Subject: Two-armed robot for our leased laboratory cells

Hello,

We build automated laboratory cells and lease them to hospitals and drug makers. We need a two-armed robot on a pedestal that handles tubes, plates and instruments at the bench. We would take 100 a year. They run long shifts, change sites often, and can stand unplugged for two years; they must still know their position afterwards.

Each hand carries 10 kg, gripper included, with its centre up to 130 mm past the tool face. It must reach 800 mm from the shoulder and repeat within 0.2 mm. Benches are 900 mm high and stand in front and on both sides. The elbow must be able to move clear of an instrument while the hand stays on its tube. Arm joints should do 150 degrees a second, and the tool a full turn a second for screw caps.

The robot may take 600 x 600 mm of floor, and its body 1500 mm of height. It may weigh 250 kg. Our floor plate is steel, with four M16 threads in a rectangle 440 mm wide and 280 mm deep.

Our grippers centre on an 80 mm rim. They have four M6 screws and two 6 mm pins on a 63 mm circle, and a 17 mm opening in the middle. Each needs twelve wires (24 V, 0.5 A), ending in a 12-pin M8 socket, and two air lines at 5 bar with M3 ports. We want the same wires and air at the body.

Our control cabinet supplies 200 V and may draw 2 kW on average. Guard doors and emergency stops need a category 1 stop to IEC 60204-1, and no arm may sink when the power fails.

Everything is wiped with disinfectant, so the arms must meet IP64 and have nothing to snag or trap dirt. Our technician must be able to exchange one arm on site without touching the other.

We can pay 60,000 dollars a robot, without the cabinet.

Regards,
Head of Equipment

---

**Reaching three benches from one spot**

The benches stand on three sides, so either the arms get very long or the body turns. I let it turn: a waist with 170 degrees of travel each way brings both shoulders round to any bench. Six joints an arm would place the hand, but would fix the elbow for each hand position. The elbow has to move while the hand stays still, so each arm gets seven. That makes fifteen axes.

The shoulders stand 1200 mm high, 300 above the bench. Upper arm and forearm are 360 mm each and the hand is 175, so the tool face is 895 mm from the shoulder. At bench height that still leaves √(895² − 300²) = 843 mm outward. The waist axis stands 92.5 mm ahead of the foot's centre and the shoulders another 100 ahead of that, which brings the arms closer to the front bench than a centred column would.

**Fifteen joints from four drive sizes**

I size for a load centred 145 mm past the tool face, which leaves 15 mm for a tool changer. The worst pose is the arm stretched level. The load gives 10 × 9.81 × 1.04 = 102 N m at the shoulder. I estimate the arm beyond it at 25 kg, centred 0.42 m out, which adds 103. The same sum gives about 103 N m at the elbow and 35 at the wrist.

Motors in the body with belts out to seven joints would fill the arm and stretch. A planetary gearbox needs several stages for a ratio of 100 and brings backlash. I choose a flat, hollow unit in each joint: strain-wave gear, frameless motor, brake and encoder in a row. One frame size per axis would mean up to eight sets of parts, and the price speaks against that, so four sizes serve all fifteen. With 70% efficiency they give:

- waist, size 40: 4.3 × 120 × 0.7 = 361 N m
- shoulder roll and bend, size 32: 3.0 × 120 × 0.7 = 252 N m, against 205
- upper arm roll and elbow, size 25: 1.5 × 120 × 0.7 = 126 N m, against 103
- forearm roll and wrist bend, size 20: 0.6 × 100 × 0.7 = 42 N m, against 35
- flange roll, size 20 at 50 to 1: 21 N m, enough for 10 kg centred 210 mm off its axis

One size smaller fails at the shoulder (126 against 205) and at the elbow (42 against 103). The screw caps settle the flange's ratio. The motors stop at 4000 rpm, and at 100 to 1 that gives only 4000 / 101 × 6 = 238 degrees a second. At 50 to 1 I can rate the tool at 400.

Reaching 170 degrees a second in 0.4 s takes about 17 kg m² × 7.4 rad/s² = 126 N m at the shoulder on top of the 205. That makes 331, within the gear's 400 peak. The waist turns about 65 kg m² with both arms out, so its 0.4 s ramp to 130 degrees a second takes some 370 N m of its 600 peak.

The screws' grip carries the torque. At the upper arm roll, eight M4 of grade 12.9 give 8 × 6.3 kN × 0.15 × 38.5 mm = 291 N m against a 200 N m peak. Pilots centre each link, and dowels clock it. The gear is bought, so its dowel holes can't be reamed together with the link's. The link therefore has slots, 0.8 mm longer than the dowel and 0.06 wider.

Each axis has a spring-applied brake. At the joint they hold 2.5 × 120 = 300 N m at the shoulder, 144 at the elbow and 50 at the wrist, about 1.4 times the load. Stronger ones would stop a falling arm harder than the output bearings allow. In a category 1 stop the motors ramp down in 0.8 s, and the brakes close after 1 s on standing shafts. Once lifted, the coils drop to half current, 15 × 0.25 A × 24 V = 90 W, which spares the 2 kW budget.

**Wires and air through every joint**

Cables outside the arm would snag and hold dirt, so everything runs through the drives' bores. A plastic liner keeps the bundle off each spinning shaft. It leaves 44 mm clear at the waist and 17 mm at the wrist. A multi-core cable would not stand the twist in the arm, so only single fine wires, thin screened pairs and two soft 4 mm hoses pass through the arm's joints. A clip in each link gives every joint its own stretch to twist.

Two lithium cells in the rear panel keep the turn counts. One cell feeds at most eight encoders at 10 µA: 2.4 Ah / 80 µA = 30,000 h, or 3.4 years.

**Skin that can be cast and wiped**

Six link shapes at 200 a year each don't pay for pressure dies, and milling such hollow shapes from billet wastes most of the metal. I sand-cast them in A356 with cores. That asks for walls of about 6 mm, rounded outlines, and 2.5 mm of stock on milled faces. Each link opens under a domed cover, so the harness can be reached from link to link. The opening weakens the upper arm end against twist, so an 8 mm deck with a window boxes in its tail.

Iron links would weigh 2.7 times as much and overload the drives. The pedestal doesn't move, so it can be cast iron, stiff and cheap, with 14 mm walls. Even 1000 N m across the 280 mm between anchor rows puts only 1.8 kN on each of two M16 bolts.

Polished stainless rings cover the gears at the three roll joints beyond the shoulder and carry their seals. Every moving gap has a lip seal, and every cover a fluoroelastomer gasket.

The covers are held by M4 button screws on seats 4 mm above the cover's rim. Cap heads on 7 mm seats would stand up to 3 mm out of the dome. The button heads are 1.8 mm lower and sit 3 mm deeper, so they end at least 1.8 mm under the surface. A cloth can't clean an open counterbore, so white two-part silicone fills those of covers and rings flush. It also closes the sockets of the plugs in the links and the screw hole in the tool flange's rim. The bright rings get theirs before the next link goes on. For service it is picked out and renewed. The drives' own frames, shafts and covers are turned, which needs no tooling at these numbers.

**Building it and exchanging an arm**

Each arm is built, wired and tested on a stand, starting from the ring that closes its end of the shoulder drum. It is then hoisted in and held by eight M6 screws. Under the top cover it meets the body's wiring in five plug pairs, each of another size, and two air unions. An exchange undoes these and one cable tie on the body's side, and the other arm stays as it is. The silicone over the eight screws is picked out first, and renewed on the new arm.

**What holds and what worries me**

- Payload: met by motors, gears and brakes on estimated link masses. The output bearings are to be tested. With both arms stretched I estimate 253 of 258 N m at the upper arm roll and 816 of 849 at the waist in a power cut. These margins are thin, so before release the links must be weighed and both sums done again. If they fail, the joint needs a larger bearing.
- Reach: met, 895 mm against 800. Three benches and a free elbow: met by the waist and the seventh joint.
- Speed: met by the gearing, 170 degrees a second at the slowest arm joint against 150, and 400 at the tool against 360. Lifting the full load at 150 with the hand level takes 35 × 2.6 / 0.7 = 130 W at the wrist, just over its motor's 125 W. One swing is short, but its heat over a long shift is to be tested. If it runs too hot, the wrist needs a stronger motor. When shoulder, elbow and wrist start together, the ramp must stretch to 0.8 s to spare the bearings.
- Repeatability: to be tested. An encoder error of 0.1 degree at the shoulder motor moves the tool only 0.013 mm, so the gears will decide.
- Floor and height: met, 500 x 505 mm over the locating pads against 600 x 600, and 1338 mm over the top cover's screws against 1500.
- Mass: met, an estimated 220 kg against 250.
- Gripper, floor, wire and air connections: met as given, with an 80 mm rim, M6 threads and 6 mm pin holes on a 63 mm circle, the M8 socket and M3 ports in a 17 mm bore, and M16 holes at 440 x 280 mm. At the body the same lines end in a 12-pin M16 socket and two push-in fittings for 4 mm hose.
- Supply: wound for 200 V. The 2 kW average is to be tested on a real duty cycle.
- Controlled stop: to be tested with the customer's cabinet, which times the ramp and the brakes. Arms not sinking: at rest the brakes hold 1.4 times the load, but how far an arm drops before they close isn't shown. That must be worked out from their closing time; a power cut at speed is to be tested.
- IP64: to be tested. Nothing to snag: met for cables, as none runs outside, and at the domed covers, whose screws end under the surface. It is missed at the flanges on the shoulder, upper arm and forearm rolls, where five screw heads each stand out in the open, by about 4.5 mm at the shoulder. Nothing to trap dirt: missed, as a cloth can't clean round these heads, or in the seams round the joints, 0.5 to 2 mm wide, whose seals must move out to the edge. Before release these flanges need deeper screw seats, filled flush like those of the covers, and the metal left under the heads must be worked out against the joints' peak torque. Whether the silicone outlasts the disinfectant is to be tested.
- Two years unplugged: met, 3.4 years by the sum above, if the boards keep to 10 µA.
- Long shifts and site changes: not shown. The life of gears and bearings must be worked out from a real load cycle, and so must the jolts they take in transport.
- Arm exchange: the layout allows it, but it is to be tested on the first build. The top opening is only 128 x 60 mm, which is tight for fingers among the plugs.
- Price: not costed; this must be done against the 60,000 dollars before release. Four drive sizes, sand castings and turned parts serve it.

Two more points stay open. The joints have no mechanical end stops, so the controller alone limits travel, and one fault there could swing a loaded arm into someone. Before release the waist needs a hard stop that can be set to suit each cell, and each shoulder joint such a stop or a safety-rated limit, with the blow on gears and bearings worked out. This need is missed: the model lacks these stops and limits. It also still has the flange screws that stand out and the seams that trap dirt. The air hoses twist up to their usual limit and bend tighter than usual, because the arm has no room for more, and they must be renewed at each overhaul. Whether they last that long is to be tested. If not, the links need room for wider bends.

design.py (build123d, millimetres) builds the pieces and their assembly, and ends with product, the parts list, where each made piece names the folder of its shop programs. Part 1 of 4:

FILE: design.py
"""Dual-arm laboratory robot on a pedestal: a waist and two seven-axis arms, 10 kg each."""
import math
from collections import defaultdict
from dataclasses import dataclass
from functools import cache

from build123d import *


# ---------------------------------------------------------------- axes
WAIST_Z = 900
SHOULDER_Y, SHOULDER_Z = -100, 1200
SHOULDER_X, UPPER_ARM, FOREARM, HAND = 265, 360, 360, 175
AXES = ("shoulder roll", "shoulder bend", "upper arm roll", "elbow", "forearm roll", "wrist bend", "flange roll")
TRAVEL = (170, 110, 170, 135, 180, 110, 180)  # degrees each way from the stretched arm; the controller keeps these limits, and keeps the hands off the body
SPEED = (170, 170, 170, 170, 200, 200, 400)  # degrees a second
WAIST_TRAVEL, WAIST_SPEED = 170, 130
# The crossed-roller bearings of forearm roll, upper arm roll and waist bear 187, 258 and 849 N m in tilt. With both arms stretched, and 10 kg 145 past each flange, they take
#   107, 246 and 801 when one axis ramps in 0.4 s;
#   106, 239 and 775 when shoulder, elbow and wrist ramp together, for which the controller takes 0.8 s, as it does at every guard or emergency stop;
#   112, 253 and 816 when the power fails, and the brakes and the gears' friction stop all three on their way down.
POSE = {"left": (57, -33, -15, 113, 4, -31, 0), "right": (-56, 34, -165, 111, -175, 29, 0)}
PAYLOAD_KG = 10

# ---------------------------------------------------------------- fits and screws
# Gear and output screws are plated grade 12.9, all others stainless; all but the earth screws go in with a locking and sealing compound, which no join lists
# Liquid gasket seals the metal faces between link, motor frame, gear and ring, but not the gear's output face; no join lists it
# White two-part silicone fills the counterbores of covers and rings, the sockets of the links' plugs and the screw hole in the tool flange's rim flush; it isn't drawn, and no join lists it
LEAD_IN = 0.5
PILOT_PLAY = 0.06  # off the diameter of a spigot
GLUE_PLAY = 0.06
BEARING_GRIP, SEAL_GRIP = 0.01, 0.08  # interference on the diameter; the journals are k5
PITCH = {2: 0.4, 3: 0.5, 4: 0.7, 5: 0.8, 6: 1.0, 8: 1.25, 16: 2.0}
CLEAR = {2: 2.2, 3: 3.4, 4: 4.5, 5: 5.5, 6: 6.6, 16: 18}
CAP_HEAD = {2: (3.8, 1.5), 3: (5.5, 2.5), 4: (7, 3), 5: (8.5, 4), 6: (10, 5), 16: (24, 14)}  # ISO 4762: head, key
WASHER = {3: (7, 0.6), 4: (9, 0.8), 5: (10, 1), 6: (12, 1.6)}  # ISO 10673 N, captive on the screws that bear on castings: outside, thickness
DOWEL_L = {3: 12, 4: 16, 5: 16, 6: 20}  # ISO 2338 m6, pressed into H7 holes
SLOT_PLAY, SLOT_RUN = 0.06, 0.8  # the slots that take the dowels of gears and drum are so much wider and longer than the dowel
NOTCH_D, NOTCH_DEPTH = 4, 2  # two notches face each other across each joint at its zero; they give the motor's pole pair, and the encoder the rest


# ---------------------------------------------------------------- hollow actuators
@dataclass(frozen=True)
class Actuator:
    """One frame size. Its z runs toward the output from the face that seats on the link."""
    size: int
    gear_d: float
    gear_pcd: float
    screw: int
    bolt_length: int
    ring_h: float  # the gear's fixed ring
    gear_h: float
    output_d: float
    output_pcd: float
    output_holes: int
    flange_t: float
    frame_d: float
    stator_d: float
    stator_bore: float
    stack: float
    winding: float
    rotor_bore: float
    hub_d: float  # the frame's bearing hub; the yoke's cup reaches over it, and carries the magnets' flux
    shaft_d: float
    bore: float
    bearing_d: float
    bearing_w: float
    oil_seal_d: float
    core_h: float  # the brake's field core
    seal_d: float  # the joint's outer lip seal
    seal_w: float
    key: float  # square, and half sunk in the thin shaft
    key_l: float

    output_z = property(lambda a: a.flange_t + a.gear_h)
    ring_z = property(lambda a: a.flange_t + a.ring_h)
    spline_d = property(lambda a: a.size * 2.54)
    cam_z = property(lambda a: a.output_z - 13)
    cam_pcd = property(lambda a: a.shaft_d + 6)
    cam_pilot = property(lambda a: a.bore + 3 - 0.04)
    hub_back = property(lambda a: -a.stack / 2 - 1)
    bearing_z = property(lambda a: a.hub_back + 1.5)
    spacer_z = property(lambda a: a.bearing_z + a.bearing_w)
    spacer_l = property(lambda a: a.hub_front - a.bearing_w - a.spacer_z)
    hub_front = property(lambda a: a.collar_z - 1)
    collar_d = property(lambda a: a.shaft_d + 14)  # the shaft's collar carries the cam, and the oil seal runs on its rim
    collar_z = property(lambda a: a.cam_z - COLLAR_L)
    oil_seal_z = property(lambda a: a.collar_z + 1)
    seal_rim = property(lambda a: a.oil_seal_z + OIL_SEAL_W + LEAD_IN)  # the frame's front edge
    nose_d = property(lambda a: a.shaft_d + 17)  # the wave generator's land for the gear's front seal
    brake_hub_d = property(lambda a: a.shaft_d + 8)
    stack_front = property(lambda a: MOTOR_FLOOR - 1 - a.winding)
    stack_back = property(lambda a: a.stack_front - a.stack)
    brake_front = property(lambda a: a.stack_back - a.winding - 1.5)
    frame_back = property(lambda a: a.brake_front - BRAKE_STACK)
    brake_back = property(lambda a: a.frame_back - a.core_h)
    board_z = property(lambda a: a.brake_back - BOARD_POST)
    disc_z = property(lambda a: a.board_z - BOARD_T - DISC_GAP)
    back = property(lambda a: a.brake_back - ENCODER_H)
    disc_d = property(lambda a: a.shaft_d + 17)
    lead_r = property(lambda a: max(a.stator_d / 2 - 6.5, (a.disc_d + MOTOR_SOCKET) / 2 + 2))  # the sockets stand 2 clear of the code disc at least
    tie_pcd = property(lambda a: (a.frame_d + a.stator_d) / 2)
    board_r = property(lambda a: a.shaft_d / 2 + 11.5)  # the board's middle line
    liner_d = property(lambda a: a.bore - 1.4)
    liner_slit_l = property(lambda a: a.bore // 4 + 12)
    guide_d = property(lambda a: a.liner_d + 0.3)  # the next link's bore, in which the liner's far end runs
    guide_core = property(lambda a: a.bore - 5)
    seal_z = property(lambda a: a.flange_t + 2)
    seat_ring = property(lambda a: 2.5 * a.screw + 6)  # depth of the link's wall round the pilot
    seat_thread = property(lambda a: max(2 * a.screw + 2, 9))
    cable_hole = property(lambda a: a.bore + 8)
    spot_d = property(lambda a: WASHER[a.screw][0] + 1)
    dowel_l = property(lambda a: DOWEL_L[a.screw])
    dowel_out = property(lambda a: 1.5 * a.screw)  # how far the output's dowels stand into the next link
    clock_out = property(lambda a: (a.dowel_l - a.flange_t) / 2)  # and the dowel through the frame into link and gear
    dowel_slot = property(lambda a: (a.screw + SLOT_RUN, a.screw + SLOT_PLAY))
    output_slot_depth = property(lambda a: a.dowel_out + 0.5)
    clock_slot_depth = property(lambda a: a.clock_out + 0.5)
    clock = property(lambda a: circle_of(a.gear_pcd, [180]))

    @property
    def output_dowels(self):
        """Two dowels between the threads. They back up the screws' grip, and the link fits one way only."""
        return circle_of(self.output_pcd, [way * (90 - 180 / self.output_holes) for way in (1, -1)])

    @property
    def bend_screws(self):
        """The output threads that a bend joint, the waist or a tool flange takes: all twelve at shoulder and elbow, else eight."""
        return circle_of(self.output_pcd, GEAR_BOLTS if self.output_holes == 16 else [30 * k for k in range(12) if k % 3 or self.size < 40])

    @property
    def roll_screws(self):
        """The eight that a roll joint takes: three under the cover, five in the open."""
        step = 360 / self.output_holes
        return circle_of(self.output_pcd, [-step, 0, step, *(180 + k * step for k in range(-2, 3))])


SIZE_20 = Actuator(size=20, gear_d=90, gear_pcd=84, screw=3, bolt_length=30, ring_h=19, gear_h=29, output_d=70, output_pcd=61.4, output_holes=16,
                   flange_t=5, frame_d=76, stator_d=64, stator_bore=49, stack=10, winding=3.5, rotor_bore=41, hub_d=36.5,
                   shaft_d=25, bore=21, bearing_d=32, bearing_w=4, oil_seal_d=44, core_h=8, seal_d=98, seal_w=4, key=2, key_l=20)
SIZE_25 = Actuator(size=25, gear_d=110, gear_pcd=102, screw=4, bolt_length=35, ring_h=21, gear_h=34, output_d=85, output_pcd=77, output_holes=12,
                   flange_t=6, frame_d=92, stator_d=80, stator_bore=61, stack=16, winding=4, rotor_bore=53.5, hub_d=47.5,
                   shaft_d=30, bore=25, bearing_d=42, bearing_w=7, oil_seal_d=52, core_h=8, seal_d=120, seal_w=6, key=3, key_l=22)
SIZE_32 = Actuator(size=32, gear_d=142, gear_pcd=132, screw=5, bolt_length=45, ring_h=28, gear_h=42, output_d=110, output_pcd=100, output_holes=12,
                   flange_t=7, frame_d=116, stator_d=100, stator_bore=75, stack=20, winding=5, rotor_bore=66, hub_d=58.5,
                   shaft_d=40, bore=34, bearing_d=52, bearing_w=7, oil_seal_d=62, core_h=13, seal_d=154, seal_w=7, key=4, key_l=28)
SIZE_40 = Actuator(size=40, gear_d=170, gear_pcd=158, screw=6, bolt_length=55, ring_h=34, gear_h=51, output_d=135, output_pcd=122, output_holes=12,
                   flange_t=9, frame_d=142, stator_d=125, stator_bore=97, stack=20, winding=6, rotor_bore=87, hub_d=79.5,
                   shaft_d=55, bore=48, bearing_d=72, bearing_w=9, oil_seal_d=78, core_h=18, seal_d=186, seal_w=8, key=4, key_l=36)
MOTOR_FLOOR, GEAR_SPIGOT, OUTPUT_PILOT = 2, 1.5, 3
AIR_GAP, BRAKE_STACK, ENCODER_H, REAR_WALL = 0.4, 7, 11, 2
BOARD_POST, BOARD_T, BOARD_W, BOARD_HOLE_RUN, DISC_GAP, DISC_T = 1, 1.6, 14, 33, 2.4, 2
SLIM_SEAL = 3  # the section of the gear's front seal and of the brake's dust seal; both go on in plain view, over a fitting sleeve
COLLAR_L, COLLAR_LEAD, OIL_SEAL_W = 10.5, (1.5, 4), 4  # the lead-in starts 3 under the diameter, at 20 degrees
BRAKE_SPLINE, BRAKE_SPLINES, SPLINE_PLAY = (1.5, 4, 6), 6, 0.06  # deep, wide, long
SHAFT_FLAT, FLAT_W, DOG_D, DOG_L = 0.3, 4, 2, 1.5
POLES, DISC_SEAT = 16, 1  # of the motor and of the code disc, which gives 60 to 125 mT at the sensor; the hub's flange behind the disc
CAM_WEB, LINER_WALL, LINER_LIP, LINER_BARB, LINER_GUIDE = 4, 1.3, 2, 0.35, 3
LINER_SLIT = 1.2  # two crossed saw cuts part the liner's barbed end into four fingers
MOTOR_SOCKET, BRAKE_SOCKET, SOCKET_EARS, SOCKET_PLAY = 8, 7, (6, 14), 0.2
LEAD_D, LEAD_IN_SOCKET, GROMMET_D, GROMMET_L = 4, 3, 7, 5  # the motor's sleeved leads
GROMMET_FREE = (7.2, 3.3)  # outside and bore: seat and leads squeeze its wall by 23%
MOTOR_ANGLE, BRAKE_ANGLE, BOARD_ANGLE = 60, -60, 180  # where the three sockets stand on the rear cover
GEAR_BOLTS = [22.5 + 45 * k for k in range(8)]
TIE_SCREWS = [0, 120, 240]
CAM_SCREWS = [45, 135, 225, 315]

# ---------------------------------------------------------------- arm links
WALL, COVER_WALL = 6, 4
SEAM_Z, SEAM_GAP = 4, 1.5  # a bend joint's seam, off the arm's centre line
GASKET_T, GASKET_FITTED = 1, 0.8
COVER_SCREW, COVER_SEAT, COVER_BORE = 4, 4, 8.5
BOSS_R, EAR_BLEND = 6.5, 3
BRIDGE_W, BRIDGE_T, CLIP_EYE = 12, 7, 7  # the bar that carries the cable clip; from the bundle to the clip's screw
SPOT_FACE, BILGE = 1.5, 6
BOX_DECK, BOX_WALL, BOX_WINDOW = 8, 9, (46, 48, 16)  # a boxed tail, and the harness's window in its deck
CABLE_FLARE, PLUG_BOSS = 3, (20, 17)
STOCK = 2.5  # left on cast faces that are milled
# rows of a cover's crown: share of the outline, share of the height
DOME = ((1, 0), (0.992, 0.17), (0.97, 0.35), (0.925, 0.52), (0.86, 0.66), (0.77, 0.77), (0.66, 0.855), (0.53, 0.917), (0.4, 0.956), (0.27, 0.981), (0.14, 0.995), (0.01, 1))


@dataclass(frozen=True)
class Cover:
    """The teardrop outline of a link and of its domed cover, about the bend axis."""
    radius: float
    tail: float
    half: float
    blend: float
    corner: float
    height: float
    screw_angles: tuple

    @property
    def screws(self):
        inset = 7
        side = [polar(self.radius - inset, angle) for angle in self.screw_angles] + [(self.tail - 11, self.half - 10)]
        if self.tail > 2 * self.radius:
            side.append((self.tail / 2, self.half - inset))
        return [(x, way * y) for x, y in side for way in (1, -1)]


@dataclass(frozen=True)
class Link:
    """A casting from a bend joint (axis z, cover toward +z) to a roll joint (axis x)."""
    cover: Cover
    bend: Actuator
    roll: Actuator
    roll_x: float  # the face that meets the roll actuator
    deck: float  # the face under the cover
    keel: float  # the tail's underside
    haunch: tuple  # rows: x, half width, low, high
    bridge_x: float
    clip: float  # bore of the cable clip
    dive: tuple  # points of the harness between that clip and the roll joint
    skew: float = 0  # the clip stands at this angle, so that the harness swings out in a bow on both sides
    earth_y: float = -29  # the earth screw's place on the bridge
    pairs: tuple = ()  # root links: the roll actuator's inline plugs for motor, brake and encoder: x, y, z, lean
    blend: float = 0  # fillet between haunch and deck
    hub: tuple = ()  # end links: the flange on the roll joint's output, rows of r, x
    screw_x: float = 0  # end links: the face under that flange's screws
    plugs: tuple = ()  # angle and height of the sunk plugs in the barrel
    boxed: bool = False  # a deck closes the tail against twist

    face = property(lambda k: -SEAM_Z if k.hub else SEAM_Z + SEAM_GAP)
    web = property(lambda k: SEAM_Z + k.bend.output_z)
    web_top = property(lambda k: k.web + WEB_T[k.bend.size])
    floor = property(lambda k: k.face + k.bend.seat_ring if k.hub else k.web_top + SPOT_FACE)
    plug = property(lambda k: 8 if k.hub else 5)
    bend_notch = property(lambda k: (0, k.cover.radius))
    roll_notch = property(lambda k: (k.hub[-1][0], 0))


WEB_T = {20: 5.5, 25: 6, 32: 8.5, 40: 11}
OUTPUT_SCREW_L = {20: 10, 25: 12, 32: 16, 40: 20}
ROLL_SCREW_L = {20: 16, 25: 20, 32: 20}
DRUM_SEAT = 107  # from the centre plane to the shoulder actuators' seats
UPPER_SEAT, FORE_SEAT, WRIST_SEAT = 168, 194, 129  # from a bend axis to the next roll actuator's seat

SHOULDER_COVER = Cover(radius=82, tail=106, half=52, blend=20, corner=14, height=24, screw_angles=(60, 105, 155))
UPPER_COVER = Cover(radius=90, tail=139, half=55, blend=70, corner=16, height=27, screw_angles=(50, 100, 153))
ELBOW_COVER = Cover(radius=65, tail=144, half=49, blend=140, corner=16, height=22, screw_angles=(84, 146))
FOREARM_COVER = Cover(radius=54, tail=126.5, half=39, blend=60, corner=16, height=19, screw_angles=(88, 148))
WRIST_COVER = Cover(radius=54, tail=86, half=46, blend=70, corner=16, height=19, screw_angles=(88, 148))

SHOULDER = Link(SHOULDER_COVER, SIZE_32, SIZE_32, roll_x=SHOULDER_X - DRUM_SEAT - SIZE_32.output_z, deck=76, keel=1,
                haunch=(), screw_x=97.5, hub=((0, 92.5), (58, 96.5), (78, 103), (90, 120), (90, 156)), plugs=((81, 43),),
                bridge_x=50, clip=13, dive=((68, 0, 76), (75, 0, 53), (85, 0, 30), (106, 0, 6), (135, 0, 0)))
UPPER_ROOT = Link(UPPER_COVER, SIZE_32, SIZE_25, roll_x=UPPER_SEAT, deck=71, keel=12, blend=4, plugs=((-103, 48), (-93, 48)),
                  haunch=((60, 24, -30, 50), (80, 46, -48, 58), (100, 60, -60, 63), (125, 64, -64, 65), (150, 65, -65, 65), (200, 65, -65, 65)),
                  bridge_x=62, clip=12, dive=((83, 0, 76), (96, 0, 63), (99, 0, 43), (102, 0, 22), (113, 0, 6), (130, 0, -3), (155, 0, -3)),
                  pairs=((91, -25, 46, 0), (87, 32, 46, 0), (92, 21, 46, 0)))
UPPER_END = Link(ELBOW_COVER, SIZE_25, SIZE_25, roll_x=UPPER_ARM - UPPER_SEAT - SIZE_25.output_z, deck=58, keel=22, blend=6, plugs=((145, 7),),
                 haunch=((52, 28, 6, 74), (80, 32, 2, 76), (105, 35, -12, 80), (125, 37, -26, 84), (140, 37, -31, 86), (170, 37, -31, 86)),
                 screw_x=138, hub=((0, 131), (46, 136), (60, 139), (64, 143), (64, 155)), boxed=True,
                 bridge_x=56, clip=11, skew=55, dive=((77, 12, 61), (86, 16, 44), (94, 12, 24), (109, 5, 7), (130, 0, -1), (155, 0, 0)))
FOREARM_ROOT = Link(ELBOW_COVER, SIZE_25, SIZE_20, roll_x=FORE_SEAT, deck=58, keel=22, blend=6, plugs=((-86, 38), (-73, 38)),
                    haunch=((56, 22, 10, 48), (74, 28, -4, 50), (100, 38, -31, 52), (130, 49, -48, 53), (160, 53, -53, 53), (230, 53, -53, 53)),
                    bridge_x=52, clip=10, skew=55, dive=((73, 15, 62), (83, 24, 45), (88, 22, 22), (99, 13, 3), (118, 3, -5), (138, 0, -3), (160, 0, 0)),
                    pairs=((92, -24, 32, 10), (108, 36, 35, 60), (114, -26, 31, 55)))
FOREARM_END = Link(FOREARM_COVER, SIZE_20, SIZE_20, roll_x=FOREARM - FORE_SEAT - SIZE_20.output_z, deck=51, keel=16, blend=6,
                   haunch=((42, 25, 5, 66), (66, 30, 1, 68), (90, 34, -10, 72), (108, 36, -21, 75), (122, 37, -25, 76), (150, 37, -25, 76)),
                   screw_x=120.5, hub=((0, 117), (38, 118.5), (49, 121), (53, 125), (53, 135)),
                   bridge_x=44, clip=10, skew=55, dive=((65, 16, 54), (73, 24, 38), (79, 21, 17), (94, 10, 1), (116, 1, -4), (135, 0, 0)))
WRIST = Link(WRIST_COVER, SIZE_20, SIZE_20, roll_x=WRIST_SEAT, deck=54, keel=11, blend=6, plugs=((-86, 29), (-70, 29)),
             haunch=((36, 14, -16, 36), (52, 28, -33, 44), (68, 42, -45, 49), (86, 50, -51, 51), (105, 52, -52, 52), (160, 52, -52, 52)),
             bridge_x=39, clip=9, skew=55, earth_y=-34, pairs=((56, -3, 33, 0), (59, 13, 33, 0), (57, 24, 27, 15)),
             dive=((52, 16, 60), (39, 30, 60), (15, 33, 58), (-11, 29, 56), (-29, 12, 55), (-29, -12, 55), (-11, -29, 56), (15, -32, 58), (39, -25, 60),
                   (57, -22, 57), (66, -19, 41), (66, -14, 23), (71, -6, 5), (88, 1, -3), (110, 0, -1)))

# bright rings round the roll joints
UPPER_RING_D, FOREARM_RING_D, WRIST_RING_D = 138, 116, 113
RING_GAP, RING_SEAL_W, RING_BEVEL = 0.5, 4, 3
RING_WALL, RING_PILOT = 6.5, 3  # the rings are hollow behind a short pilot on the gear
RING_SEAL_D, RING_LIP, RING_BOLT_L = {20: 76, 25: 92}, {20: 3, 25: 5}, {20: 35, 25: 40}
WRIST_SKIRT, WRIST_SPIGOT_D, WRIST_CONE, WRIST_NOSE, WRIST_NOSE_D = 15, WRIST_RING_D - 2 * RING_WALL, 22, 38, 93
TOOL_D, TOOL_BORE, TOOL_PCD, TOOL_THREAD, TOOL_DOWEL = 80, 17, 63, 6, 6
# The user lines end in a plug in the flange's bore: a 12-pin M8 socket to IEC 61076-2-104, and two M3 air ports
BORE_PLUG_T, BORE_PLUG_SUNK, BORE_PLUG_DOG, DOG_ACCESS, DOG_THREAD = 8.5, 0.3, 3, 4, 6
PLUG_SEAL, PLUG_GROOVE, PLUG_SEAL_Z = (15, 1), (15.4, 1.4), -6.5  # O-ring: bore, cord; its groove: root, width
TOOL_SOCKET_AT, TOOL_SOCKET_THREAD, TOOL_SOCKET_D, TOOL_SOCKET_MOUTH, TOOL_SOCKET_L, POTTING = (0, 3), 8, 7, 5, 11, 9
AIR_PORTS_AT, AIR_THREAD, BARB_D, BARB_SEAT, BARB_L = ((-3, -4), (3, -4)), 3, 3.1, 3.5, 5
# The line holder stands on the drum end ring's inner face: x up from the shoulder axis, z inward
HOLDER_X, HOLDER_T, HOLDER_REACH, HOLDER_FOOT, HOLDER_THREAD, HOLDER_SCREWS = (62, 84), 10, 73, 6, 7.5, ((74, -12), (74, 12))
HOLDER_BAR, HOLDER_FINGER, HOLDER_TIE = (56, 64), (24, 10, 6), (42, 52)  # the cross bar's span in x; a finger at each end, and where it takes a tie
UNION_D, UNION_L, UNION_PLAY, UNIONS_AT = 8.2, 28, 0.2, ((73, 68), (73, 56))  # x, z
SUNK_PLUG = {5: (11.2, 3, 8), 8: (17.92, 5, 10)}  # ISO 10642: head, key, length
PLUG_DEPTH = {5: 12, 8: 21}
ACCESS, ACCESS_L = 8, 6  # thread and length of the flush plugs in the holes for the driver

# ---------------------------------------------------------------- pedestal and torso
FOOT, FOOT_W, FOOT_T, FOOT_CORNER, FOOT_Y = 500, 495, 25, 110, 92.5
ANCHOR_OUT, ANCHOR_ALONG, ANCHOR_SPOT = 220, 140, 34
ANCHOR_L, ANCHOR_WASHER = 45, 3
SOLE = Pos(0, 0, ANCHOR_L - ANCHOR_WASHER - FOOT_T + SPOT_FACE)  # the thickness of the cell's floor plate, which takes the anchors and isn't drawn
FOOT_DOWELS, FOOT_DOWEL_D = ((-190, 190), (200, 200)), 12
DATUM_PAD, DATUM_PROUD = (70, 18), 5  # the milled pads on the foot's edge that lie against the cell's stops: long, high
DATUM_BACK = 90  # one is on the side, and two so far from the middle of the back
NECK_R = 117
# rows: z, radius, y of the centre; the neck keeps one degree of draft
CONE = ((20, 216, 81), (110, 200, 67.5), (255, 172, 42.5), (410, 145, 18.6), (490, 133, 8.2), (570, 125, 1.8), (680, 121.1, 0), (800, 118.9, 0), (930, 116.4, 0))
PEDESTAL_WALL, PEDESTAL_TOP = 14, 22
# rows: z, half width, front, back, fullness
NECK = ((870, NECK_R, -NECK_R, NECK_R, 2), (940, NECK_R, -118, 118, 2), (1000, 118, -125, 119, 2.1), (1040, 119, -139, 119, 2.3),
        (1080, 119, -164, 114, 2.6), (1120, 118, -180, 98, 2.9), (1200, 115, -184, 52, 3.2), (1270, 106, -160, -22, 3.2))
DRUM_R, DRUM_END_R, DRUM_HALF = 123, 119, 127
TORSO_WALL, WAIST_HOLE, WAIST_GUIDE_D, WAIST_GUIDE_T = 10, 100, 106, 10
ROOF_PLUG_Z = (1311, 1296, 1214, 1194)  # the plugs over the waist screws, from the front pair to the back pair
ROOF_BOSS_D, ROOF_BOSS_L = 15, 18  # cast under the sloping roof, so that each plug has a whole thread
DRUM_RING_D, DRUM_RING_T, DRUM_RING_PCD = 228, 12, 200
DRUM_FLANGE_T, DRUM_BORE, DRUM_SCREW, DRUM_DOWEL_OUT = 11, 180, 6, 6
DRUM_SLOT_DEPTH = DRUM_DOWEL_OUT + 1.5
OVAL, OVAL_RIM, OVAL_T, OVAL_BEVEL, CROWN_Z = (78, 44), 14, 4, 2.5, 1331  # top cover and back panel: half axes, seat width, thickness
BACK_Y, BACK_Z, BACK_TILT = 86, 1164, 30  # the torso's media panel
PANEL, PANEL_T, PANEL_RIM, PANEL_CORNER = (170, 340), 4, 18, 20  # the base's connector panel
PANEL_Y, PANEL_Z, PANEL_TILT, PAD_MARGIN, PAD_STEP = 230, 250, 18, 8, 4
SOCKET_CUT, SOCKET_FLANGE, SOCKET_SCREWS = (35, 66), (43, 93), (32, 83)  # heavy-duty connector, size 10B
POWER_V, SIGNAL_V, SOCKET_U = -104, -6, 30
PORT_THREAD, PORT_PITCH, PORT_STEP, USER_V, AIR_V = 16, 1.5, 32, 66, (100, 132)
BATTERY_THREAD, BATTERY_V, EARTH_AT = 20, (80, 124), (0, -55)
EARTH_WASHER, EARTH_LUG = 1, 1
EARTH_EAR, EARTH_EAR_T, EARTH_SUNK, EARTH_SPOT = 16, 10, 9, 12  # the cast ears for the earth screws of pedestal and torso
PEDESTAL_EARTH, TORSO_EARTH = (58, -55), (0, 21)  # in the base panel's opening and in the top opening
TIE_BAR, TIE_FINGER, TIE_STEP = 12, (6, 12, 26), 16  # cast bars with a finger for each harness tie
PEDESTAL_BAR, TORSO_BAR = (14, 500), (14, 1062)  # y, z
TRUNK_X = {"left": TIE_STEP, "right": -TIE_STEP, "torso": 0, "waist": 3 * TIE_STEP}  # where each harness is tied
CHEST, CHEST_CORNER, CHEST_SCREW_X, CHEST_SEAT = (124, 44), 14, 72, 114


# ================================================================ shared features
ALONG_X = Plane((0, 0, 0), x_dir=(0, 0, 1), z_dir=(1, 0, 0))  # a link's roll axis
UPRIGHT = Plane((0, 0, 0), x_dir=(0, 1, 0), z_dir=(0, 0, 1))
DRUM = Plane((0, SHOULDER_Y, SHOULDER_Z), x_dir=(0, 0, -1), z_dir=(1, 0, 0))
CROWN = Plane((0, SHOULDER_Y, CROWN_Z))
BACK_PANEL = Plane(Pos(0, BACK_Y, BACK_Z) * Rot(0, 0, 180) * Rot(90 - BACK_TILT, 0, 0))
BASE_PANEL = Plane(Pos(0, PANEL_Y, PANEL_Z) * Rot(0, 0, 180) * Rot(90 - PANEL_TILT, 0, 0))
CHEST_PLANE = Plane((0, SHOULDER_Y - CHEST_SEAT, SHOULDER_Z), x_dir=(1, 0, 0), z_dir=(0, -1, 0))
WAIST = Plane.XY.offset(WAIST_Z)
HOLDER_SEAT = Plane((0, 0, -DRUM_RING_T), x_dir=(-1, 0, 0), z_dir=(0, 0, -1))  # on the drum end ring


def polar(radius, angle):
    return radius * math.cos(math.radians(angle)), radius * math.sin(math.radians(angle))


def circle_of(pcd, angles):
    return [polar(pcd / 2, angle) for angle in angles]


def broken(profile):
    """A half section of (r, z) corners; a third number chamfers that corner."""
    out = []
    for before, here, after in zip([profile[-1], *profile], profile, [*profile[1:], profile[0]]):
        if len(here) == 2:
            out.append(here)
            continue
        for other in (before, after):
            share = here[2] / math.dist(here[:2], other[:2])
            out.append((here[0] + (other[0] - here[0]) * share, here[1] + (other[1] - here[1]) * share))
    return out


def turned(profile, plane=Plane.XY, mode=Mode.ADD, rounds=()):
    """Revolves a half section about the plane's normal; rounds: (corner, radius)."""
    with BuildSketch(Plane(plane.origin, x_dir=plane.x_dir, z_dir=-plane.y_dir)) as section:
        with BuildLine():
            Polyline(broken(list(profile)), close=True)
        make_face()
        for corner, radius in rounds:
            fillet(section.vertices().sort_by_distance((*corner, 0))[0], radius)
    revolve(section.sketch, Axis(plane.origin, plane.z_dir), mode=mode)


def tube(outside, inside, z0, z1, plane=Plane.XY, mode=Mode.ADD):
    turned([(inside / 2, z0), (outside / 2, z0), (outside / 2, z1), (inside / 2, z1)], plane, mode)


def drilled(plane, points, d, depth):
    """Holes that go in against the plane's normal."""
    with Locations(plane), Locations(*points):
        Cylinder(d / 2, depth, align=(Align.CENTER, Align.CENTER, Align.MAX), mode=Mode.SUBTRACT)


def tapped(plane, points, thread, depth):
    """Blind threads, with the tap drill three pitches deeper."""
    drilled(plane, points, thread, depth)
    drilled(plane, points, thread - PITCH[thread], depth + 3 * PITCH[thread])


def slot_angle(points):
    """The slots for two dowels lie along the line through both; the slot for one points at the axis."""
    (x0, y0), (x1, y1) = [*points, (0, 0)][:2]
    return math.degrees(math.atan2(y1 - y0, x1 - x0))


def slotted(plane, points, size, depth):
    """Slots for dowels: the pilot centres the piece, and their flanks clock it."""
    with BuildSketch(plane) as slots, Locations(*points):
        SlotOverall(*size, rotation=slot_angle(points))
    extrude(slots.sketch, amount=-depth, mode=Mode.SUBTRACT)


def zero_notch(plane, point):
    """A half-round notch in the edge of the face that lies in the plane."""
    with Locations(plane), Locations(point):
        Cylinder(NOTCH_D / 2, 2 * NOTCH_DEPTH, mode=Mode.SUBTRACT)


def facing(z, way=1):
    """A plane at height z that keeps x, and looks up or down."""
    return Plane((0, 0, z), x_dir=(1, 0, 0), z_dir=(0, 0, way))


def even(rows, count):
    """Rows at even steps, on curves that pass through the given ones and never overshoot them."""
    steps = [math.hypot(b[0] - a[0], max(abs(v - u) for u, v in zip(a[1:4], b[1:4]))) for a, b in zip(rows, rows[1:])]
    rates = [[(v - u) / h for u, v in zip(a, b)] for a, b, h in zip(rows, rows[1:], steps)]
    slopes = [rates[0], *([2 * p * q / (p + q) if p * q > 0 else 0 for p, q in zip(a, b)] for a, b in zip(rates, rates[1:])), rates[-1]]
    out = []
    for i in range(count):
        s, k = i * sum(steps) / (count - 1), 0
        while k < len(steps) - 1 and s > steps[k]:
            s, k = s - steps[k], k + 1
        t, h = s / steps[k], steps[k]
        out.append([(1 + 2 * t) * (1 - t) ** 2 * a + t * (1 - t) ** 2 * h * p + t * t * (3 - 2 * t) * b + t * t * (t - 1) * h * q
                    for a, b, p, q in zip(rows[k], rows[k + 1], slopes[k], slopes[k + 1])])
    return out


def flowing(rows, plane, wall=0, count=16):
    """A smooth solid along the plane's normal through rows (along, half width, low, high, fullness); with wall, the room inside it."""
    wires = []
    for along, half, low, high, full in even([(*row, 2)[:5] for row in rows], count):
        points = []
        for k in range(24):
            c, s = polar(1, 15 * k)
            reach = (abs(c) ** full + abs(s) ** full) ** (-1 / full)
            points.append(plane.from_local_coords(((low + high) / 2 + ((high - low) / 2 - wall) * c * reach, (half - wall) * s * reach, along)))
        wires.append(Wire([Edge.make_spline(points, periodic=True, parameters=list(range(25)))]))
    return Solid.make_loft(wires)


def blend(part, solid, radius):
    """Adds a solid, and rounds the valley where it meets what is there."""
    add(solid)
    if radius:
        fillet(part.edges(Select.NEW), radius)


# ================================================================ outer bodies
def teardrop(cover, inset=0):
    """The outline of a link's deck: a disc that runs out into a tail."""
    with BuildSketch() as outline:
        Rectangle(cover.tail, 2 * (cover.half - inset), align=(Align.MIN, Align.CENTER))
        with Locations((cover.tail - 600, 0)):
            Circle(600 - inset - 0.01, mode=Mode.INTERSECT)
        Circle(cover.radius - inset)
        corners = outline.vertices().filter_by(lambda v: abs(v.Y) > 1).group_by(Axis.X)
        fillet(corners[0], cover.blend + inset)
        fillet(outline.vertices().filter_by(lambda v: abs(v.Y) > 1).group_by(Axis.X)[-1], cover.corner - inset)
    return outline.sketch.face()


def dome(cover, wall=0):
    """A cover's crown, which eases from the teardrop into an oval; with wall, the room under it."""
    rim = teardrop(cover, WALL if wall else 0).outer_wire()
    start = rim.param_at_point((-cover.radius + (WALL if wall else 0), 0, 0))
    edge = [rim.position_at((start + k / 64) % 1) for k in range(64)]
    peak, way = (cover.tail - cover.radius) / 3, math.copysign(1, edge[1].Y)
    oval = [Vector(peak - (cover.tail + cover.radius) / 2 * c, way * 0.9 * cover.radius * s) for c, s in (polar(1, k * 360 / 64) for k in range(64))]
    wires = []
    for size, rise in DOME:
        ease = 1 - size ** 2
        points = [(p * (1 - ease) + q * ease - (peak, 0, 0)) * size + (peak, 0, rise * (cover.height - wall)) for p, q in zip(edge, oval)]
        wires.append(Wire([Edge.make_spline(points, periodic=True, parameters=list(range(65)))]))
    return Solid.make_loft(wires)


def joint_barrel(link):
    tube(2 * link.cover.radius, 0, link.face, link.deck + 35, Plane.XY.rotated((0, 0, 180)))


@cache
def link_body(link):
    """A link's outer body, still too long at its deck and at its roll joint."""
    with BuildPart() as body:
        extrude(teardrop(link.cover).moved(Pos(0, 0, link.keel)), link.deck - link.keel + 35, dir=(0, 0, 1))
        fillet(body.edges().group_by(Axis.Z)[0], BILGE)
        if link.hub:
            if link.haunch:
                blend(body, flowing(link.haunch, ALONG_X), link.blend)
                split(bisect_by=ALONG_X.offset(link.cover.tail + 0.5), keep=Keep.BOTTOM)
            joint_barrel(link)
            turned([*link.hub, (0, link.hub[-1][1])], ALONG_X, rounds=[(corner, 4 if link.haunch else 25) for corner in link.hub[-3:-1]])
        else:
            joint_barrel(link)
            blend(body, flowing(link.haunch, ALONG_X), link.blend)
            tube(2 * relief_r(link), 0, -100, link.face, mode=Mode.SUBTRACT)
    return body.part


def relief_r(link):
    """The room that a root link leaves round the barrel before it."""
    return link.bend.gear_d / 2 + 14


def cone_rows():
    return [(z, r, y - r, y + r) for z, r, y in CONE]


@cache
def pedestal_body():
    with BuildPart() as body:
        with BuildSketch(), Locations((0, FOOT_Y)):
            RectangleRounded(FOOT_W, FOOT, FOOT_CORNER)
        extrude(amount=FOOT_T, taper=3)
        fillet(body.edges().group_by(Axis.Z)[-1], 6)
        blend(body, flowing(cone_rows(), UPRIGHT, count=20), 14)
        with BuildSketch(), Locations(Pos(-FOOT_W / 2, FOOT_Y) * Rot(0, 0, 90), *(Pos(way * DATUM_BACK, FOOT_Y + FOOT / 2) for way in (-1, 1))):
            Rectangle(DATUM_PAD[0], 2 * (DATUM_PROUD + STOCK))
        extrude(amount=DATUM_PAD[1], taper=3)
        with BuildSketch(BASE_PANEL.offset(PAD_STEP)), Locations((0, PANEL[1] / 2 + 6)):  # the connector pad
            RectangleRounded(PANEL[0] + 12, PANEL[1] + 160, PANEL_CORNER + 6, align=(Align.CENTER, Align.MAX))
        extrude(amount=-70, taper=-8)
        split(bisect_by=Plane.XY, keep=Keep.TOP)
    return body.part


def barrel(wall, half, ridge=0):
    """The shoulder drum, slightly crowned; the pattern has a ridge at its parting, for draft."""
    with BuildPart() as drum:
        with BuildSketch(Plane(DRUM.origin, x_dir=DRUM.x_dir, z_dir=-DRUM.y_dir)):
            with BuildLine():
                end = DRUM_R + ridge - wall - (DRUM_R - DRUM_END_R) * (half / DRUM_HALF) ** 2
                if ridge:
                    for way in (-1, 1):
                        TangentArc((DRUM_R + ridge, 0), (end, way * half), tangent=polar(1, way * 91.1))
                else:
                    ThreePointArc((end, -half), (DRUM_R - wall, 0), (end, half))
                Polyline((end, half), (0, half), (0, -half), (end, -half))
            make_face()
        revolve(axis=Axis(DRUM.origin, DRUM.z_dir))
    return drum.part


def oval(plane, grow, z0, z1):
    return Solid.extrude(Face(Wire([Edge.make_ellipse(OVAL[0] + grow, OVAL[1] + grow, plane.offset(z0))])), plane.z_dir * (z1 - z0))


@cache
def torso_body(ridge=0):
    """Neck, drum and the two oval pads, all still too long at their open faces."""
    with BuildPart() as body:
        add(barrel(0, DRUM_HALF + 30, ridge))
        blend(body, flowing(NECK, UPRIGHT, count=18), 9)
        blend(body, oval(CROWN, 1, -40, 40), 9)
        add(oval(BACK_PANEL, 1, -35, 25))
    return body.part


def frames(side):
    """The shoulder's frame and those of the seven links; x runs out along the arm."""
    q = POSE[side]
    out = [Pos(0, SHOULDER_Y, SHOULDER_Z) * Rot(0, 0, 0 if side == "left" else 180)]
    for step in (Pos(SHOULDER_X, 0, 0) * Rot(q[0], 0, 0), Rot(0, 0, q[1]), Pos(UPPER_ARM, 0, 0) * Rot(180 + q[2], 0, 0), Rot(0, 0, q[3]),
                 Pos(FOREARM, 0, 0) * Rot(180 + q[4], 0, 0), Rot(0, 0, q[5]), Pos(HAND, 0, 0) * Rot(q[6], 0, 0)):
        out.append(out[-1] * step)
    return out


# ================================================================ castings
def cable_way(a, start, stop):
    """Half section of the cored hole behind a gear: narrow where the liner's guide is bored, then wide, with a flared mouth."""
    lip, r = a.output_z + LINER_GUIDE, a.cable_hole / 2
    return [(a.guide_core / 2, start), (a.guide_core / 2, lip), (r, lip + 1.5), (r, stop - CABLE_FLARE), (r + CABLE_FLARE, stop), (0, stop)]


def gear_chamber(a, plane, outside_r, past=0):
    """The cored room round a gear, with the cable hole in the web behind it."""
    close, wide = a.gear_d / 2 + 2, outside_r - WALL - 2
    shoulder, floor, through = a.seal_z + a.seal_w + 5, a.output_z - OUTPUT_PILOT, a.output_z + WEB_T[a.size] + 2.5
    bulge = [(close, shoulder), (wide, shoulder + 6), (wide, floor, 3)] if wide > close + 4 else [(close, floor, 1)]
    turned([(0, -past), (close, -past), *bulge, *cable_way(a, floor, through)], plane)


def gear_seats(a, plane):
    """The bore for the joint's lip seal, and the pilot for the gear's output."""
    turned([(0, 0), (a.seal_d / 2 + 1, 0), (a.seal_d / 2 + 1, SEAM_GAP), (a.seal_d / 2, SEAM_GAP + 1), (a.seal_d / 2, a.seal_z + a.seal_w), (0, a.seal_z + a.seal_w)], plane, Mode.SUBTRACT)
    output_pilot(a, plane)


def output_pilot(a, plane):
    """The pilot for a gear's output, and the guide for its liner."""
    r, mouth, past = a.output_d / 2 + PILOT_PLAY / 2, a.output_z - OUTPUT_PILOT, a.output_z + LINER_GUIDE + 1.5
    turned([(0, mouth - 1), (r, mouth - 1), (r, a.output_z), (a.guide_d / 2, a.output_z), (a.guide_d / 2, past), (0, past)], plane, Mode.SUBTRACT)


def actuator_seat(a, plane, depth):
    """The pilot bore, the threads and the dowel slot that take an actuator."""
    r = a.frame_d / 2
    turned([(0, 0), (r + LEAD_IN, 0), (r, -LEAD_IN), (r, -depth - 1), (0, -depth - 1)], plane, Mode.SUBTRACT)
    tapped(plane, circle_of(a.gear_pcd, GEAR_BOLTS), a.screw, a.seat_thread)
    slotted(plane, a.clock, a.dowel_slot, a.clock_slot_depth)


def bend_plane(link):
    """The bend actuator's own frame, seen from the link."""
    return facing(-SEAM_Z, -1) if link.hub else facing(SEAM_Z)


def roll_plane(link):
    """The roll actuator's own frame, seen from the link."""
    if link.hub:
        return Plane((link.roll_x + link.roll.output_z, 0, 0), x_dir=(0, 0, 1), z_dir=(-1, 0, 0))
    return ALONG_X.offset(link.roll_x)


@cache
def hatch(cover):
    """The opening under a cover, with an ear for each screw."""
    with BuildSketch() as opening:
        add(teardrop(cover, WALL))
        with Locations(*cover.screws):
            Circle(BOSS_R, mode=Mode.SUBTRACT)
        offset(amount=-EAR_BLEND)
        offset(amount=EAR_BLEND)
    return opening.sketch.face()


def clip_seat(link):
    """The cable clip's place on the deck: its bore over the link's middle, its screw on the bridge."""
    return Pos(link.bridge_x + (link.clip / 2 + CLIP_EYE) * math.sin(math.radians(link.skew)), 0, link.deck) * Rot(0, 0, link.skew)


def bridge_screws(link):
    """The cable clip's screw, and the link's earth screw."""
    return [(link.bridge_x, (link.clip / 2 + CLIP_EYE) * math.cos(math.radians(link.skew))), (link.bridge_x, link.earth_y)]


def box_in(link):
    """Leaves metal for a deck over the tail, and for thicker walls under it."""
    with BuildSketch(facing(link.deck + STOCK)) as deck:
        with Locations((link.bridge_x - BRIDGE_W / 2, 0)):
            Rectangle(200, 200, align=(Align.MIN, Align.CENTER))
        with Locations((link.bridge_x + (BRIDGE_W + BOX_WINDOW[0]) / 2, 0)):
            RectangleRounded(*BOX_WINDOW, mode=Mode.SUBTRACT)
    extrude(deck.sketch, amount=-STOCK - BOX_DECK, mode=Mode.SUBTRACT)
    with BuildSketch(facing(link.deck + STOCK)) as walls:
        Rectangle(200, 200, align=(Align.MIN, Align.CENTER))
        Rectangle(400, 2 * (link.cover.half - BOX_WALL), mode=Mode.SUBTRACT)
        Circle(link.cover.radius - WALL + 1, mode=Mode.SUBTRACT)
    extrude(walls.sketch, amount=-link.deck, mode=Mode.SUBTRACT)


@cache
def link_room(link):
    """The hollow of a link: the cable way under the cover, the motor's room and the gear's."""
    bend, roll, floor = link.bend, link.roll, link.floor
    end = link.screw_x - SPOT_FACE if link.hub else link.roll_x - roll.seat_ring - (WRIST_SKIRT - 8 if link == WRIST else 0)
    with BuildPart() as room:
        extrude(hatch(link.cover).moved(Pos(0, 0, link.keel + WALL)), link.deck - link.keel, dir=(0, 0, 1))
        if link.haunch:
            add(flowing(link.haunch, ALONG_X, WALL).split(Plane.XY.offset(link.deck - 15), Keep.BOTTOM))
        split(bisect_by=ALONG_X.offset(end), keep=Keep.BOTTOM)
        tube(2 * link.cover.radius - (2 if link.haunch else 10), 0, -100, floor, mode=Mode.SUBTRACT)
        if not link.hub:
            tube(2 * (relief_r(link) + WALL - 1), 0, -100, link.face + WALL - 1, mode=Mode.SUBTRACT)
        with BuildSketch(facing(link.deck + STOCK)), Locations((link.bridge_x, 0)):
            Rectangle(BRIDGE_W, 200)
        extrude(amount=-STOCK - BRIDGE_T - (4 if link.deck - BRIDGE_T - floor < 4 else 0), mode=Mode.SUBTRACT)
        if link.boxed:
            box_in(link)
        if link.hub:
            tube(bend.frame_d - 4, 0, link.face - 5, floor + 1)
            if link.haunch:
                inside = link.cover.radius - WALL - 0.5
                turned([(0, floor), (inside, floor, 2), (inside, link.keel + WALL + 0.5), (0, link.keel + WALL + 0.5)])
                mouth = roll.output_z - OUTPUT_PILOT - 5
                turned([(0, mouth), *cable_way(roll, mouth, roll.output_z + link.roll_x - end + 1)], roll_plane(link))
            else:
                gear_chamber(roll, roll_plane(link), link.hub[-1][0], 5)
                add(Solid.make_cylinder(roll.guide_core / 2 - 2, 40, Plane((link.roll_x + 2, 0, 6.5), z_dir=(-1, 0, 1.1))))
                add(Solid.make_cylinder(roll.cable_hole / 2 + CABLE_FLARE + 1, 5, ALONG_X.offset(end - 1)).split(Plane.XY.offset(link.keel + WALL), Keep.TOP))
            for plane in plug_planes(link):
                tube(PLUG_BOSS[0], 0, -PLUG_BOSS[1], 0, plane, Mode.SUBTRACT)
        else:
            gear_chamber(bend, bend_plane(link), link.cover.radius)
            tube(roll.frame_d - 4, 0, end - 1, link.roll_x + 5, ALONG_X)
            tube(roll.frame_d + 3, 0, link.roll_x + roll.back - 5, end, ALONG_X)
    return room.part


def inner_seat_half(link):
    """Half the width of the flat that the three covered screws of a roll flange bear on."""
    return math.ceil(link.roll.roll_screws[2][1] + WASHER[link.roll.screw][0] / 2)


def inner_seat_floor(link):
    return math.floor(link.roll.roll_screws[2][0] - WASHER[link.roll.screw][0] / 2 - 1)


def plug_planes(link):
    return [Plane((*polar(link.cover.radius - 0.4, angle), z), z_dir=(*polar(1, angle), 0)) for angle, z in link.plugs]


def access_planes(link):
    """The driver's holes in an end link's far wall, in line with the three covered screws."""
    return [Plane((-math.sqrt(link.cover.radius ** 2 - (abs(y) + ACCESS / 2) ** 2), y, z), x_dir=(0, 0, 1), z_dir=(-1, 0, 0)) for z, y in link.roll.roll_screws[:3]]

def make_link(link):
    bend, roll, deck = link.bend, link.roll, facing(link.deck)
    with BuildPart() as part:
        add(link_body(link))
        add(link_room(link), mode=Mode.SUBTRACT)
        with Locations((link.cover.tail + (1 if link.hub else 8), 0, link.deck)):
            Box(400, 300, 60, align=(Align.MAX, Align.CENTER, Align.MIN), mode=Mode.SUBTRACT)
        tapped(deck, link.cover.screws, COVER_SCREW, 10)
        tapped(deck, bridge_screws(link), COVER_SCREW, 8)
        zero_notch(facing(link.face), link.bend_notch)
        if link.hub:
            actuator_seat(bend, bend_plane(link), bend.seat_ring)
            (output_pilot if link.haunch else gear_seats)(roll, roll_plane(link))
            seat = roll_plane(link).offset(roll.output_z + link.roll_x - link.screw_x)
            drilled(seat.offset(1), roll.roll_screws, CLEAR[roll.screw], 20)
            drilled(seat.offset(12), roll.roll_screws[3:], roll.spot_d, 12)
            slotted(ALONG_X.offset(link.roll_x), roll.output_dowels, roll.dowel_slot, roll.output_slot_depth)
            zero_notch(ALONG_X.offset(link.hub[-1][1]), link.roll_notch)
            for plane in access_planes(link):
                drilled(plane.offset(ACCESS), [(0, 0)], ACCESS, 4 * ACCESS)
            with BuildSketch(deck), Locations((link.screw_x - 5, 0)):
                SlotCenterToCenter(2 * inner_seat_half(link), 10, rotation=90)
            extrude(amount=inner_seat_floor(link) - link.deck, mode=Mode.SUBTRACT)
        else:
            split(bisect_by=roll_plane(link), keep=Keep.BOTTOM)
            actuator_seat(roll, roll_plane(link), roll.seat_ring + (WRIST_SKIRT - 8 if link == WRIST else 0))
            gear_seats(bend, bend_plane(link))
            drilled(facing(link.web_top), bend.bend_screws, CLEAR[bend.screw], 12)
            drilled(deck, bend.bend_screws, bend.spot_d, link.deck - link.web_top)
            slotted(facing(link.floor), bend.output_dowels, bend.dowel_slot, link.floor - link.web)
        for plane in plug_planes(link):
            r, head = link.plug / 2, SUNK_PLUG[link.plug][0] / 2
            turned([(0, 1), (head + 1, 1), (r, r - head), (r, -PLUG_DEPTH[link.plug]), (0, -PLUG_DEPTH[link.plug])], plane, Mode.SUBTRACT)
        if link == WRIST:
            tube(WRIST_RING_D + 10, WRIST_SPIGOT_D - 0.2, -WRIST_SKIRT - 0.5, 0, roll_plane(link), Mode.SUBTRACT)
    return part.part


def cover_room(cover):
    """The room under a cover, less its screw bosses."""
    with BuildPart() as room:
        add(dome(cover, COVER_WALL))
        with Locations(*cover.screws):
            Cone(BOSS_R, BOSS_R + 1.5, cover.height, align=(Align.CENTER, Align.CENTER, Align.MIN), mode=Mode.SUBTRACT)
    return room.part


def make_cover(cover):
    with BuildPart() as part:
        add(dome(cover))
        add(cover_room(cover), mode=Mode.SUBTRACT)
        drilled(facing(cover.height), cover.screws, COVER_BORE, cover.height - COVER_SEAT)
        drilled(facing(COVER_SEAT), cover.screws, CLEAR[COVER_SCREW], COVER_SEAT)
    return part.part


def make_cover_gasket(cover):
    with BuildPart() as part:
        with BuildSketch():
            add(teardrop(cover, 0.5))
            add(hatch(cover), mode=Mode.SUBTRACT)
            with Locations(*cover.screws):
                Circle(CLEAR[COVER_SCREW] / 2, mode=Mode.SUBTRACT)
        extrude(amount=GASKET_T)
    return part.part


ANCHORS = [(x * ANCHOR_OUT, FOOT_Y + y * ANCHOR_ALONG) for x in (-1, 1) for y in (-1, 1)]
FOOT_HOLES = ANCHORS + [(x * ANCHOR_ALONG, FOOT_Y + y * ANCHOR_OUT) for x in (-1, 1) for y in (-1, 1)]
PANEL_SCREWS = [(u * (PANEL[0] - PANEL_RIM) / 2, v * 96) for u in (-1, 1) for v in (-1.5, -0.5, 0.5, 1.5)] + [(0, v * (PANEL[1] - PANEL_RIM) / 2) for v in (-1, 1)]
PANEL_OPENING = (PANEL[0] - 2 * PANEL_RIM, PANEL[1] - 2 * PANEL_RIM, 12)
OVAL_SCREWS = [((OVAL[0] - OVAL_RIM / 2) * c, (OVAL[1] - OVAL_RIM / 2) * s) for c, s in (polar(1, 60 * k) for k in range(6))]
CHEST_SCREWS = [(-CHEST_SCREW_X, 0), (CHEST_SCREW_X, 0)]
CHEST_RECESS = (2 * CHEST_SCREW_X + 12, CHEST[1] + 12)
DRUM_ENDS = [Plane(DRUM.origin + (way * DRUM_SEAT, 0, 0), x_dir=(0, 0, -1), z_dir=(way, 0, 0)) for way in (1, -1)]
DRUM_DOWEL, WAIST_NOTCH = circle_of(DRUM_RING_PCD, [180]), (0, NECK_R)
ROOF_PLUGS = [(x, y, ROOF_PLUG_Z[k // 2]) for k, (x, y) in enumerate(sorted(SIZE_40.bend_screws, key=lambda screw: screw[1]))]


def tie_bar(bar, fingers=(-TIE_STEP, 0, TIE_STEP)):
    with Locations((0, *bar)):
        Box(400, TIE_BAR, TIE_BAR, mode=Mode.SUBTRACT)
        with Locations(*((x, 0) for x in fingers)):
            Box(*TIE_FINGER, align=(Align.CENTER, Align.CENTER, Align.MIN), mode=Mode.SUBTRACT)


def earth_ear(opening, point):
    """Leaves metal for an ear that stands out from the side of an opening."""
    with BuildSketch(opening.offset(SPOT_FACE - EARTH_SUNK)) as ear:
        outward = Vector(point).normalized() * EARTH_EAR / 2
        SlotCenterPoint(Vector(point) + outward, point, EARTH_EAR)
    extrude(ear.sketch, amount=-SPOT_FACE - EARTH_EAR_T, dir=opening.z_dir, mode=Mode.SUBTRACT)


def earth_seat(opening, point):
    drilled(opening, [point], EARTH_SPOT, EARTH_SUNK)
    drilled(opening, [point], COVER_SCREW, EARTH_SUNK + EARTH_EAR_T)


def pedestal_room():
    foot_r, foot_y = CONE[0][1] - PEDESTAL_WALL - 12, CONE[0][2]
    with BuildPart() as room:
        add(flowing(cone_rows(), UPRIGHT, PEDESTAL_WALL, count=20))
        split(bisect_by=WAIST.offset(-PEDESTAL_TOP), keep=Keep.BOTTOM)
        tube(2 * foot_r, 0, -50, FOOT_T, Plane((0, foot_y, 0)))
        tube(SIZE_40.frame_d - 8, 0, -PEDESTAL_TOP - 1, 10, WAIST)
        with BuildSketch(BASE_PANEL.offset(PAD_STEP)):
            RectangleRounded(*PANEL_OPENING)
        extrude(amount=-70)
        earth_ear(BASE_PANEL, PEDESTAL_EARTH)
        tie_bar(PEDESTAL_BAR, TRUNK_X.values())
    return room.part


def make_pedestal():
    with BuildPart() as part:
        add(pedestal_body())
        split(bisect_by=WAIST, keep=Keep.BOTTOM)
        for outward, size in (((-1, 0, 0), FOOT_W), ((0, 1, 0), FOOT)):
            split(bisect_by=Plane((0, FOOT_Y, 0), z_dir=outward).offset(size / 2 + DATUM_PROUD), keep=Keep.BOTTOM)
        with Locations(BASE_PANEL), Locations((0, -PANEL[1] / 2 - PAD_MARGIN)):
            Box(PANEL[0] + 60, PANEL[1] + 40, 2 * PAD_STEP, align=(Align.CENTER, Align.MIN, Align.MIN), mode=Mode.SUBTRACT)
        add(pedestal_room(), mode=Mode.SUBTRACT)
        actuator_seat(SIZE_40, WAIST, PEDESTAL_TOP)
        drilled(WAIST, circle_of(SIZE_40.gear_pcd, GEAR_BOLTS), SIZE_40.screw - PITCH[SIZE_40.screw], PEDESTAL_TOP)
        drilled(facing(FOOT_T), FOOT_HOLES, CLEAR[16], FOOT_T)
        drilled(facing(FOOT_T + 5), FOOT_HOLES, ANCHOR_SPOT, 5 + SPOT_FACE)
        drilled(facing(FOOT_T), [(x, FOOT_Y + y) for x, y in FOOT_DOWELS], FOOT_DOWEL_D, FOOT_T)
        tapped(BASE_PANEL, PANEL_SCREWS, COVER_SCREW, 9)
        earth_seat(BASE_PANEL, PEDESTAL_EARTH)
        zero_notch(WAIST, WAIST_NOTCH)
    return part.part


def torso_room():
    flange = DRUM_SEAT - DRUM_RING_T - DRUM_FLANGE_T
    with BuildPart() as room:
        add(flowing(NECK, UPRIGHT, TORSO_WALL, count=18))
        split(bisect_by=WAIST.offset(SIZE_40.output_z + WEB_T[40] + SPOT_FACE), keep=Keep.TOP)
        for end in DRUM_ENDS:
            tube(2 * DRUM_R, 0, flange - DRUM_SEAT, 40, end, Mode.SUBTRACT)
        add(barrel(TORSO_WALL, flange))
        tube(DRUM_BORE, 0, -DRUM_SEAT, DRUM_SEAT, DRUM)
        for end in DRUM_ENDS:
            tube(DRUM_RING_D - 6, 0, 3 - DRUM_RING_T, 30, end)
        add(oval(CROWN, -OVAL_RIM, -45, 10))
        add(oval(BACK_PANEL, -OVAL_RIM, -45, 10))
        gear_chamber(SIZE_40, WAIST, NECK_R - 4, 10)
        tube(WAIST_HOLE, 0, 0, 80, WAIST)
        with Locations(*ROOF_PLUGS):
            Cylinder(ROOF_BOSS_D / 2, 2 * ROOF_BOSS_L, mode=Mode.SUBTRACT)
        earth_ear(CROWN, TORSO_EARTH)
        tie_bar(TORSO_BAR)
    return room.part


def make_torso():
    a = SIZE_40
    with BuildPart() as part:
        add(torso_body())
        with Locations((0, 0, WAIST_Z + SEAM_GAP)):
            Box(2 * DRUM_HALF, 600, CROWN_Z - WAIST_Z - SEAM_GAP, align=(Align.CENTER, Align.CENTER, Align.MIN), mode=Mode.INTERSECT)
        add(oval(BACK_PANEL, 3, 0, 40), mode=Mode.SUBTRACT)
        add(torso_room(), mode=Mode.SUBTRACT)
        gear_seats(a, WAIST)
        web = WAIST.offset(a.output_z + WEB_T[a.size])
        drilled(web, a.bend_screws, CLEAR[a.screw], 15)
        slotted(web, a.output_dowels, a.dowel_slot, WEB_T[a.size])
        tube(a.output_pcd + a.spot_d, 0, 0, 6, web, Mode.SUBTRACT)
        tube(WAIST_GUIDE_D, 0, a.output_z, a.output_z + LINER_GUIDE, WAIST, Mode.SUBTRACT)
        zero_notch(WAIST.offset(SEAM_GAP), WAIST_NOTCH)
        drilled(facing(2 * ACCESS), ROOF_PLUGS, ACCESS, 5 * ACCESS)
        earth_seat(CROWN, TORSO_EARTH)
        for end in DRUM_ENDS:
            r, mouth = DRUM_RING_D / 2, DRUM_HALF - DRUM_SEAT
            turned([(0, -DRUM_RING_T), (r, -DRUM_RING_T), (r, mouth - LEAD_IN), (r + LEAD_IN, mouth), (0, mouth)], end, Mode.SUBTRACT)
            drilled(end.offset(-DRUM_RING_T), circle_of(DRUM_RING_PCD, GEAR_BOLTS), DRUM_SCREW, DRUM_FLANGE_T)
            drilled(end.offset(-DRUM_RING_T), DRUM_DOWEL, SIZE_32.screw, DRUM_FLANGE_T)
        for pad in (CROWN, BACK_PANEL):
            tapped(pad, OVAL_SCREWS, COVER_SCREW, 9)
        with BuildSketch(CHEST_PLANE):
            RectangleRounded(*CHEST, CHEST_CORNER)
        extrude(amount=15, mode=Mode.SUBTRACT)
        with BuildSketch(CHEST_PLANE):
            SlotOverall(*CHEST_RECESS)
        extrude(amount=-6, mode=Mode.SUBTRACT)
        drilled(CHEST_PLANE.offset(12), CHEST_SCREWS, CLEAR[COVER_SCREW], 12)
        drilled(CHEST_PLANE.offset(12), CHEST_SCREWS, 12, 12 - CHEST_SCREW_SEAT)
    return part.part


# ================================================================ rings, flanges and panels
def ring_bore(a, d, front):
    """The inside of a bright ring from its front back: lip seal, shoulder, pilot on the gear, hollow."""
    seal_r, seal_z, pilot = RING_SEAL_D[a.size] / 2, a.output_z - OUTPUT_PILOT - RING_GAP - RING_SEAL_W, (a.gear_d + PILOT_PLAY) / 2
    return [(seal_r, front, 0.3), (seal_r, seal_z), (a.output_d / 2 + 1, seal_z), (a.output_d / 2 + 1, a.ring_z), (pilot, a.ring_z),
            (pilot, a.ring_z - RING_PILOT, LEAD_IN), (d / 2 - RING_WALL, a.ring_z - RING_PILOT)]


def joint_ring_section(a, d):
    front = a.output_z - OUTPUT_PILOT - RING_GAP
    return [(d / 2, 0.2, RING_BEVEL), (d / 2, front, RING_BEVEL), *ring_bore(a, d, front), (d / 2 - RING_WALL, 0.2, LEAD_IN)]


def wrist_ring_section():
    a = SIZE_20
    floor = a.output_z - OUTPUT_PILOT - RING_GAP
    return [(WRIST_RING_D / 2, -WRIST_SKIRT, RING_BEVEL), (WRIST_RING_D / 2, WRIST_CONE), (WRIST_NOSE_D / 2, WRIST_NOSE), (TOOL_D / 2 + RING_GAP, WRIST_NOSE, LEAD_IN),
            (TOOL_D / 2 + RING_GAP, floor), *ring_bore(a, WRIST_RING_D, floor), (WRIST_SPIGOT_D / 2, -WRIST_SKIRT, LEAD_IN)]


def ring_notch(section):
    """Radius and height of a ring's outer front edge."""
    return max(section, key=lambda corner: (corner[1], corner[0]))[:2]


def bright_ring(a, section):
    bolts, seat = circle_of(a.gear_pcd, GEAR_BOLTS), a.ring_z + RING_LIP[a.size]
    with BuildPart() as part:
        turned(section)
        drilled(facing(seat), bolts, CLEAR[a.screw], RING_LIP[a.size])
        drilled(facing(seat + 15), bolts, CAP_HEAD[a.screw][0] + 0.5, 15)
        r, front = ring_notch(section)
        zero_notch(facing(front), (r, 0))
    return part.part


def make_upper_arm_ring():
    return bright_ring(SIZE_25, joint_ring_section(SIZE_25, UPPER_RING_D))


def make_forearm_ring():
    return bright_ring(SIZE_20, joint_ring_section(SIZE_20, FOREARM_RING_D))


def make_wrist_ring():
    return bright_ring(SIZE_20, wrist_ring_section())
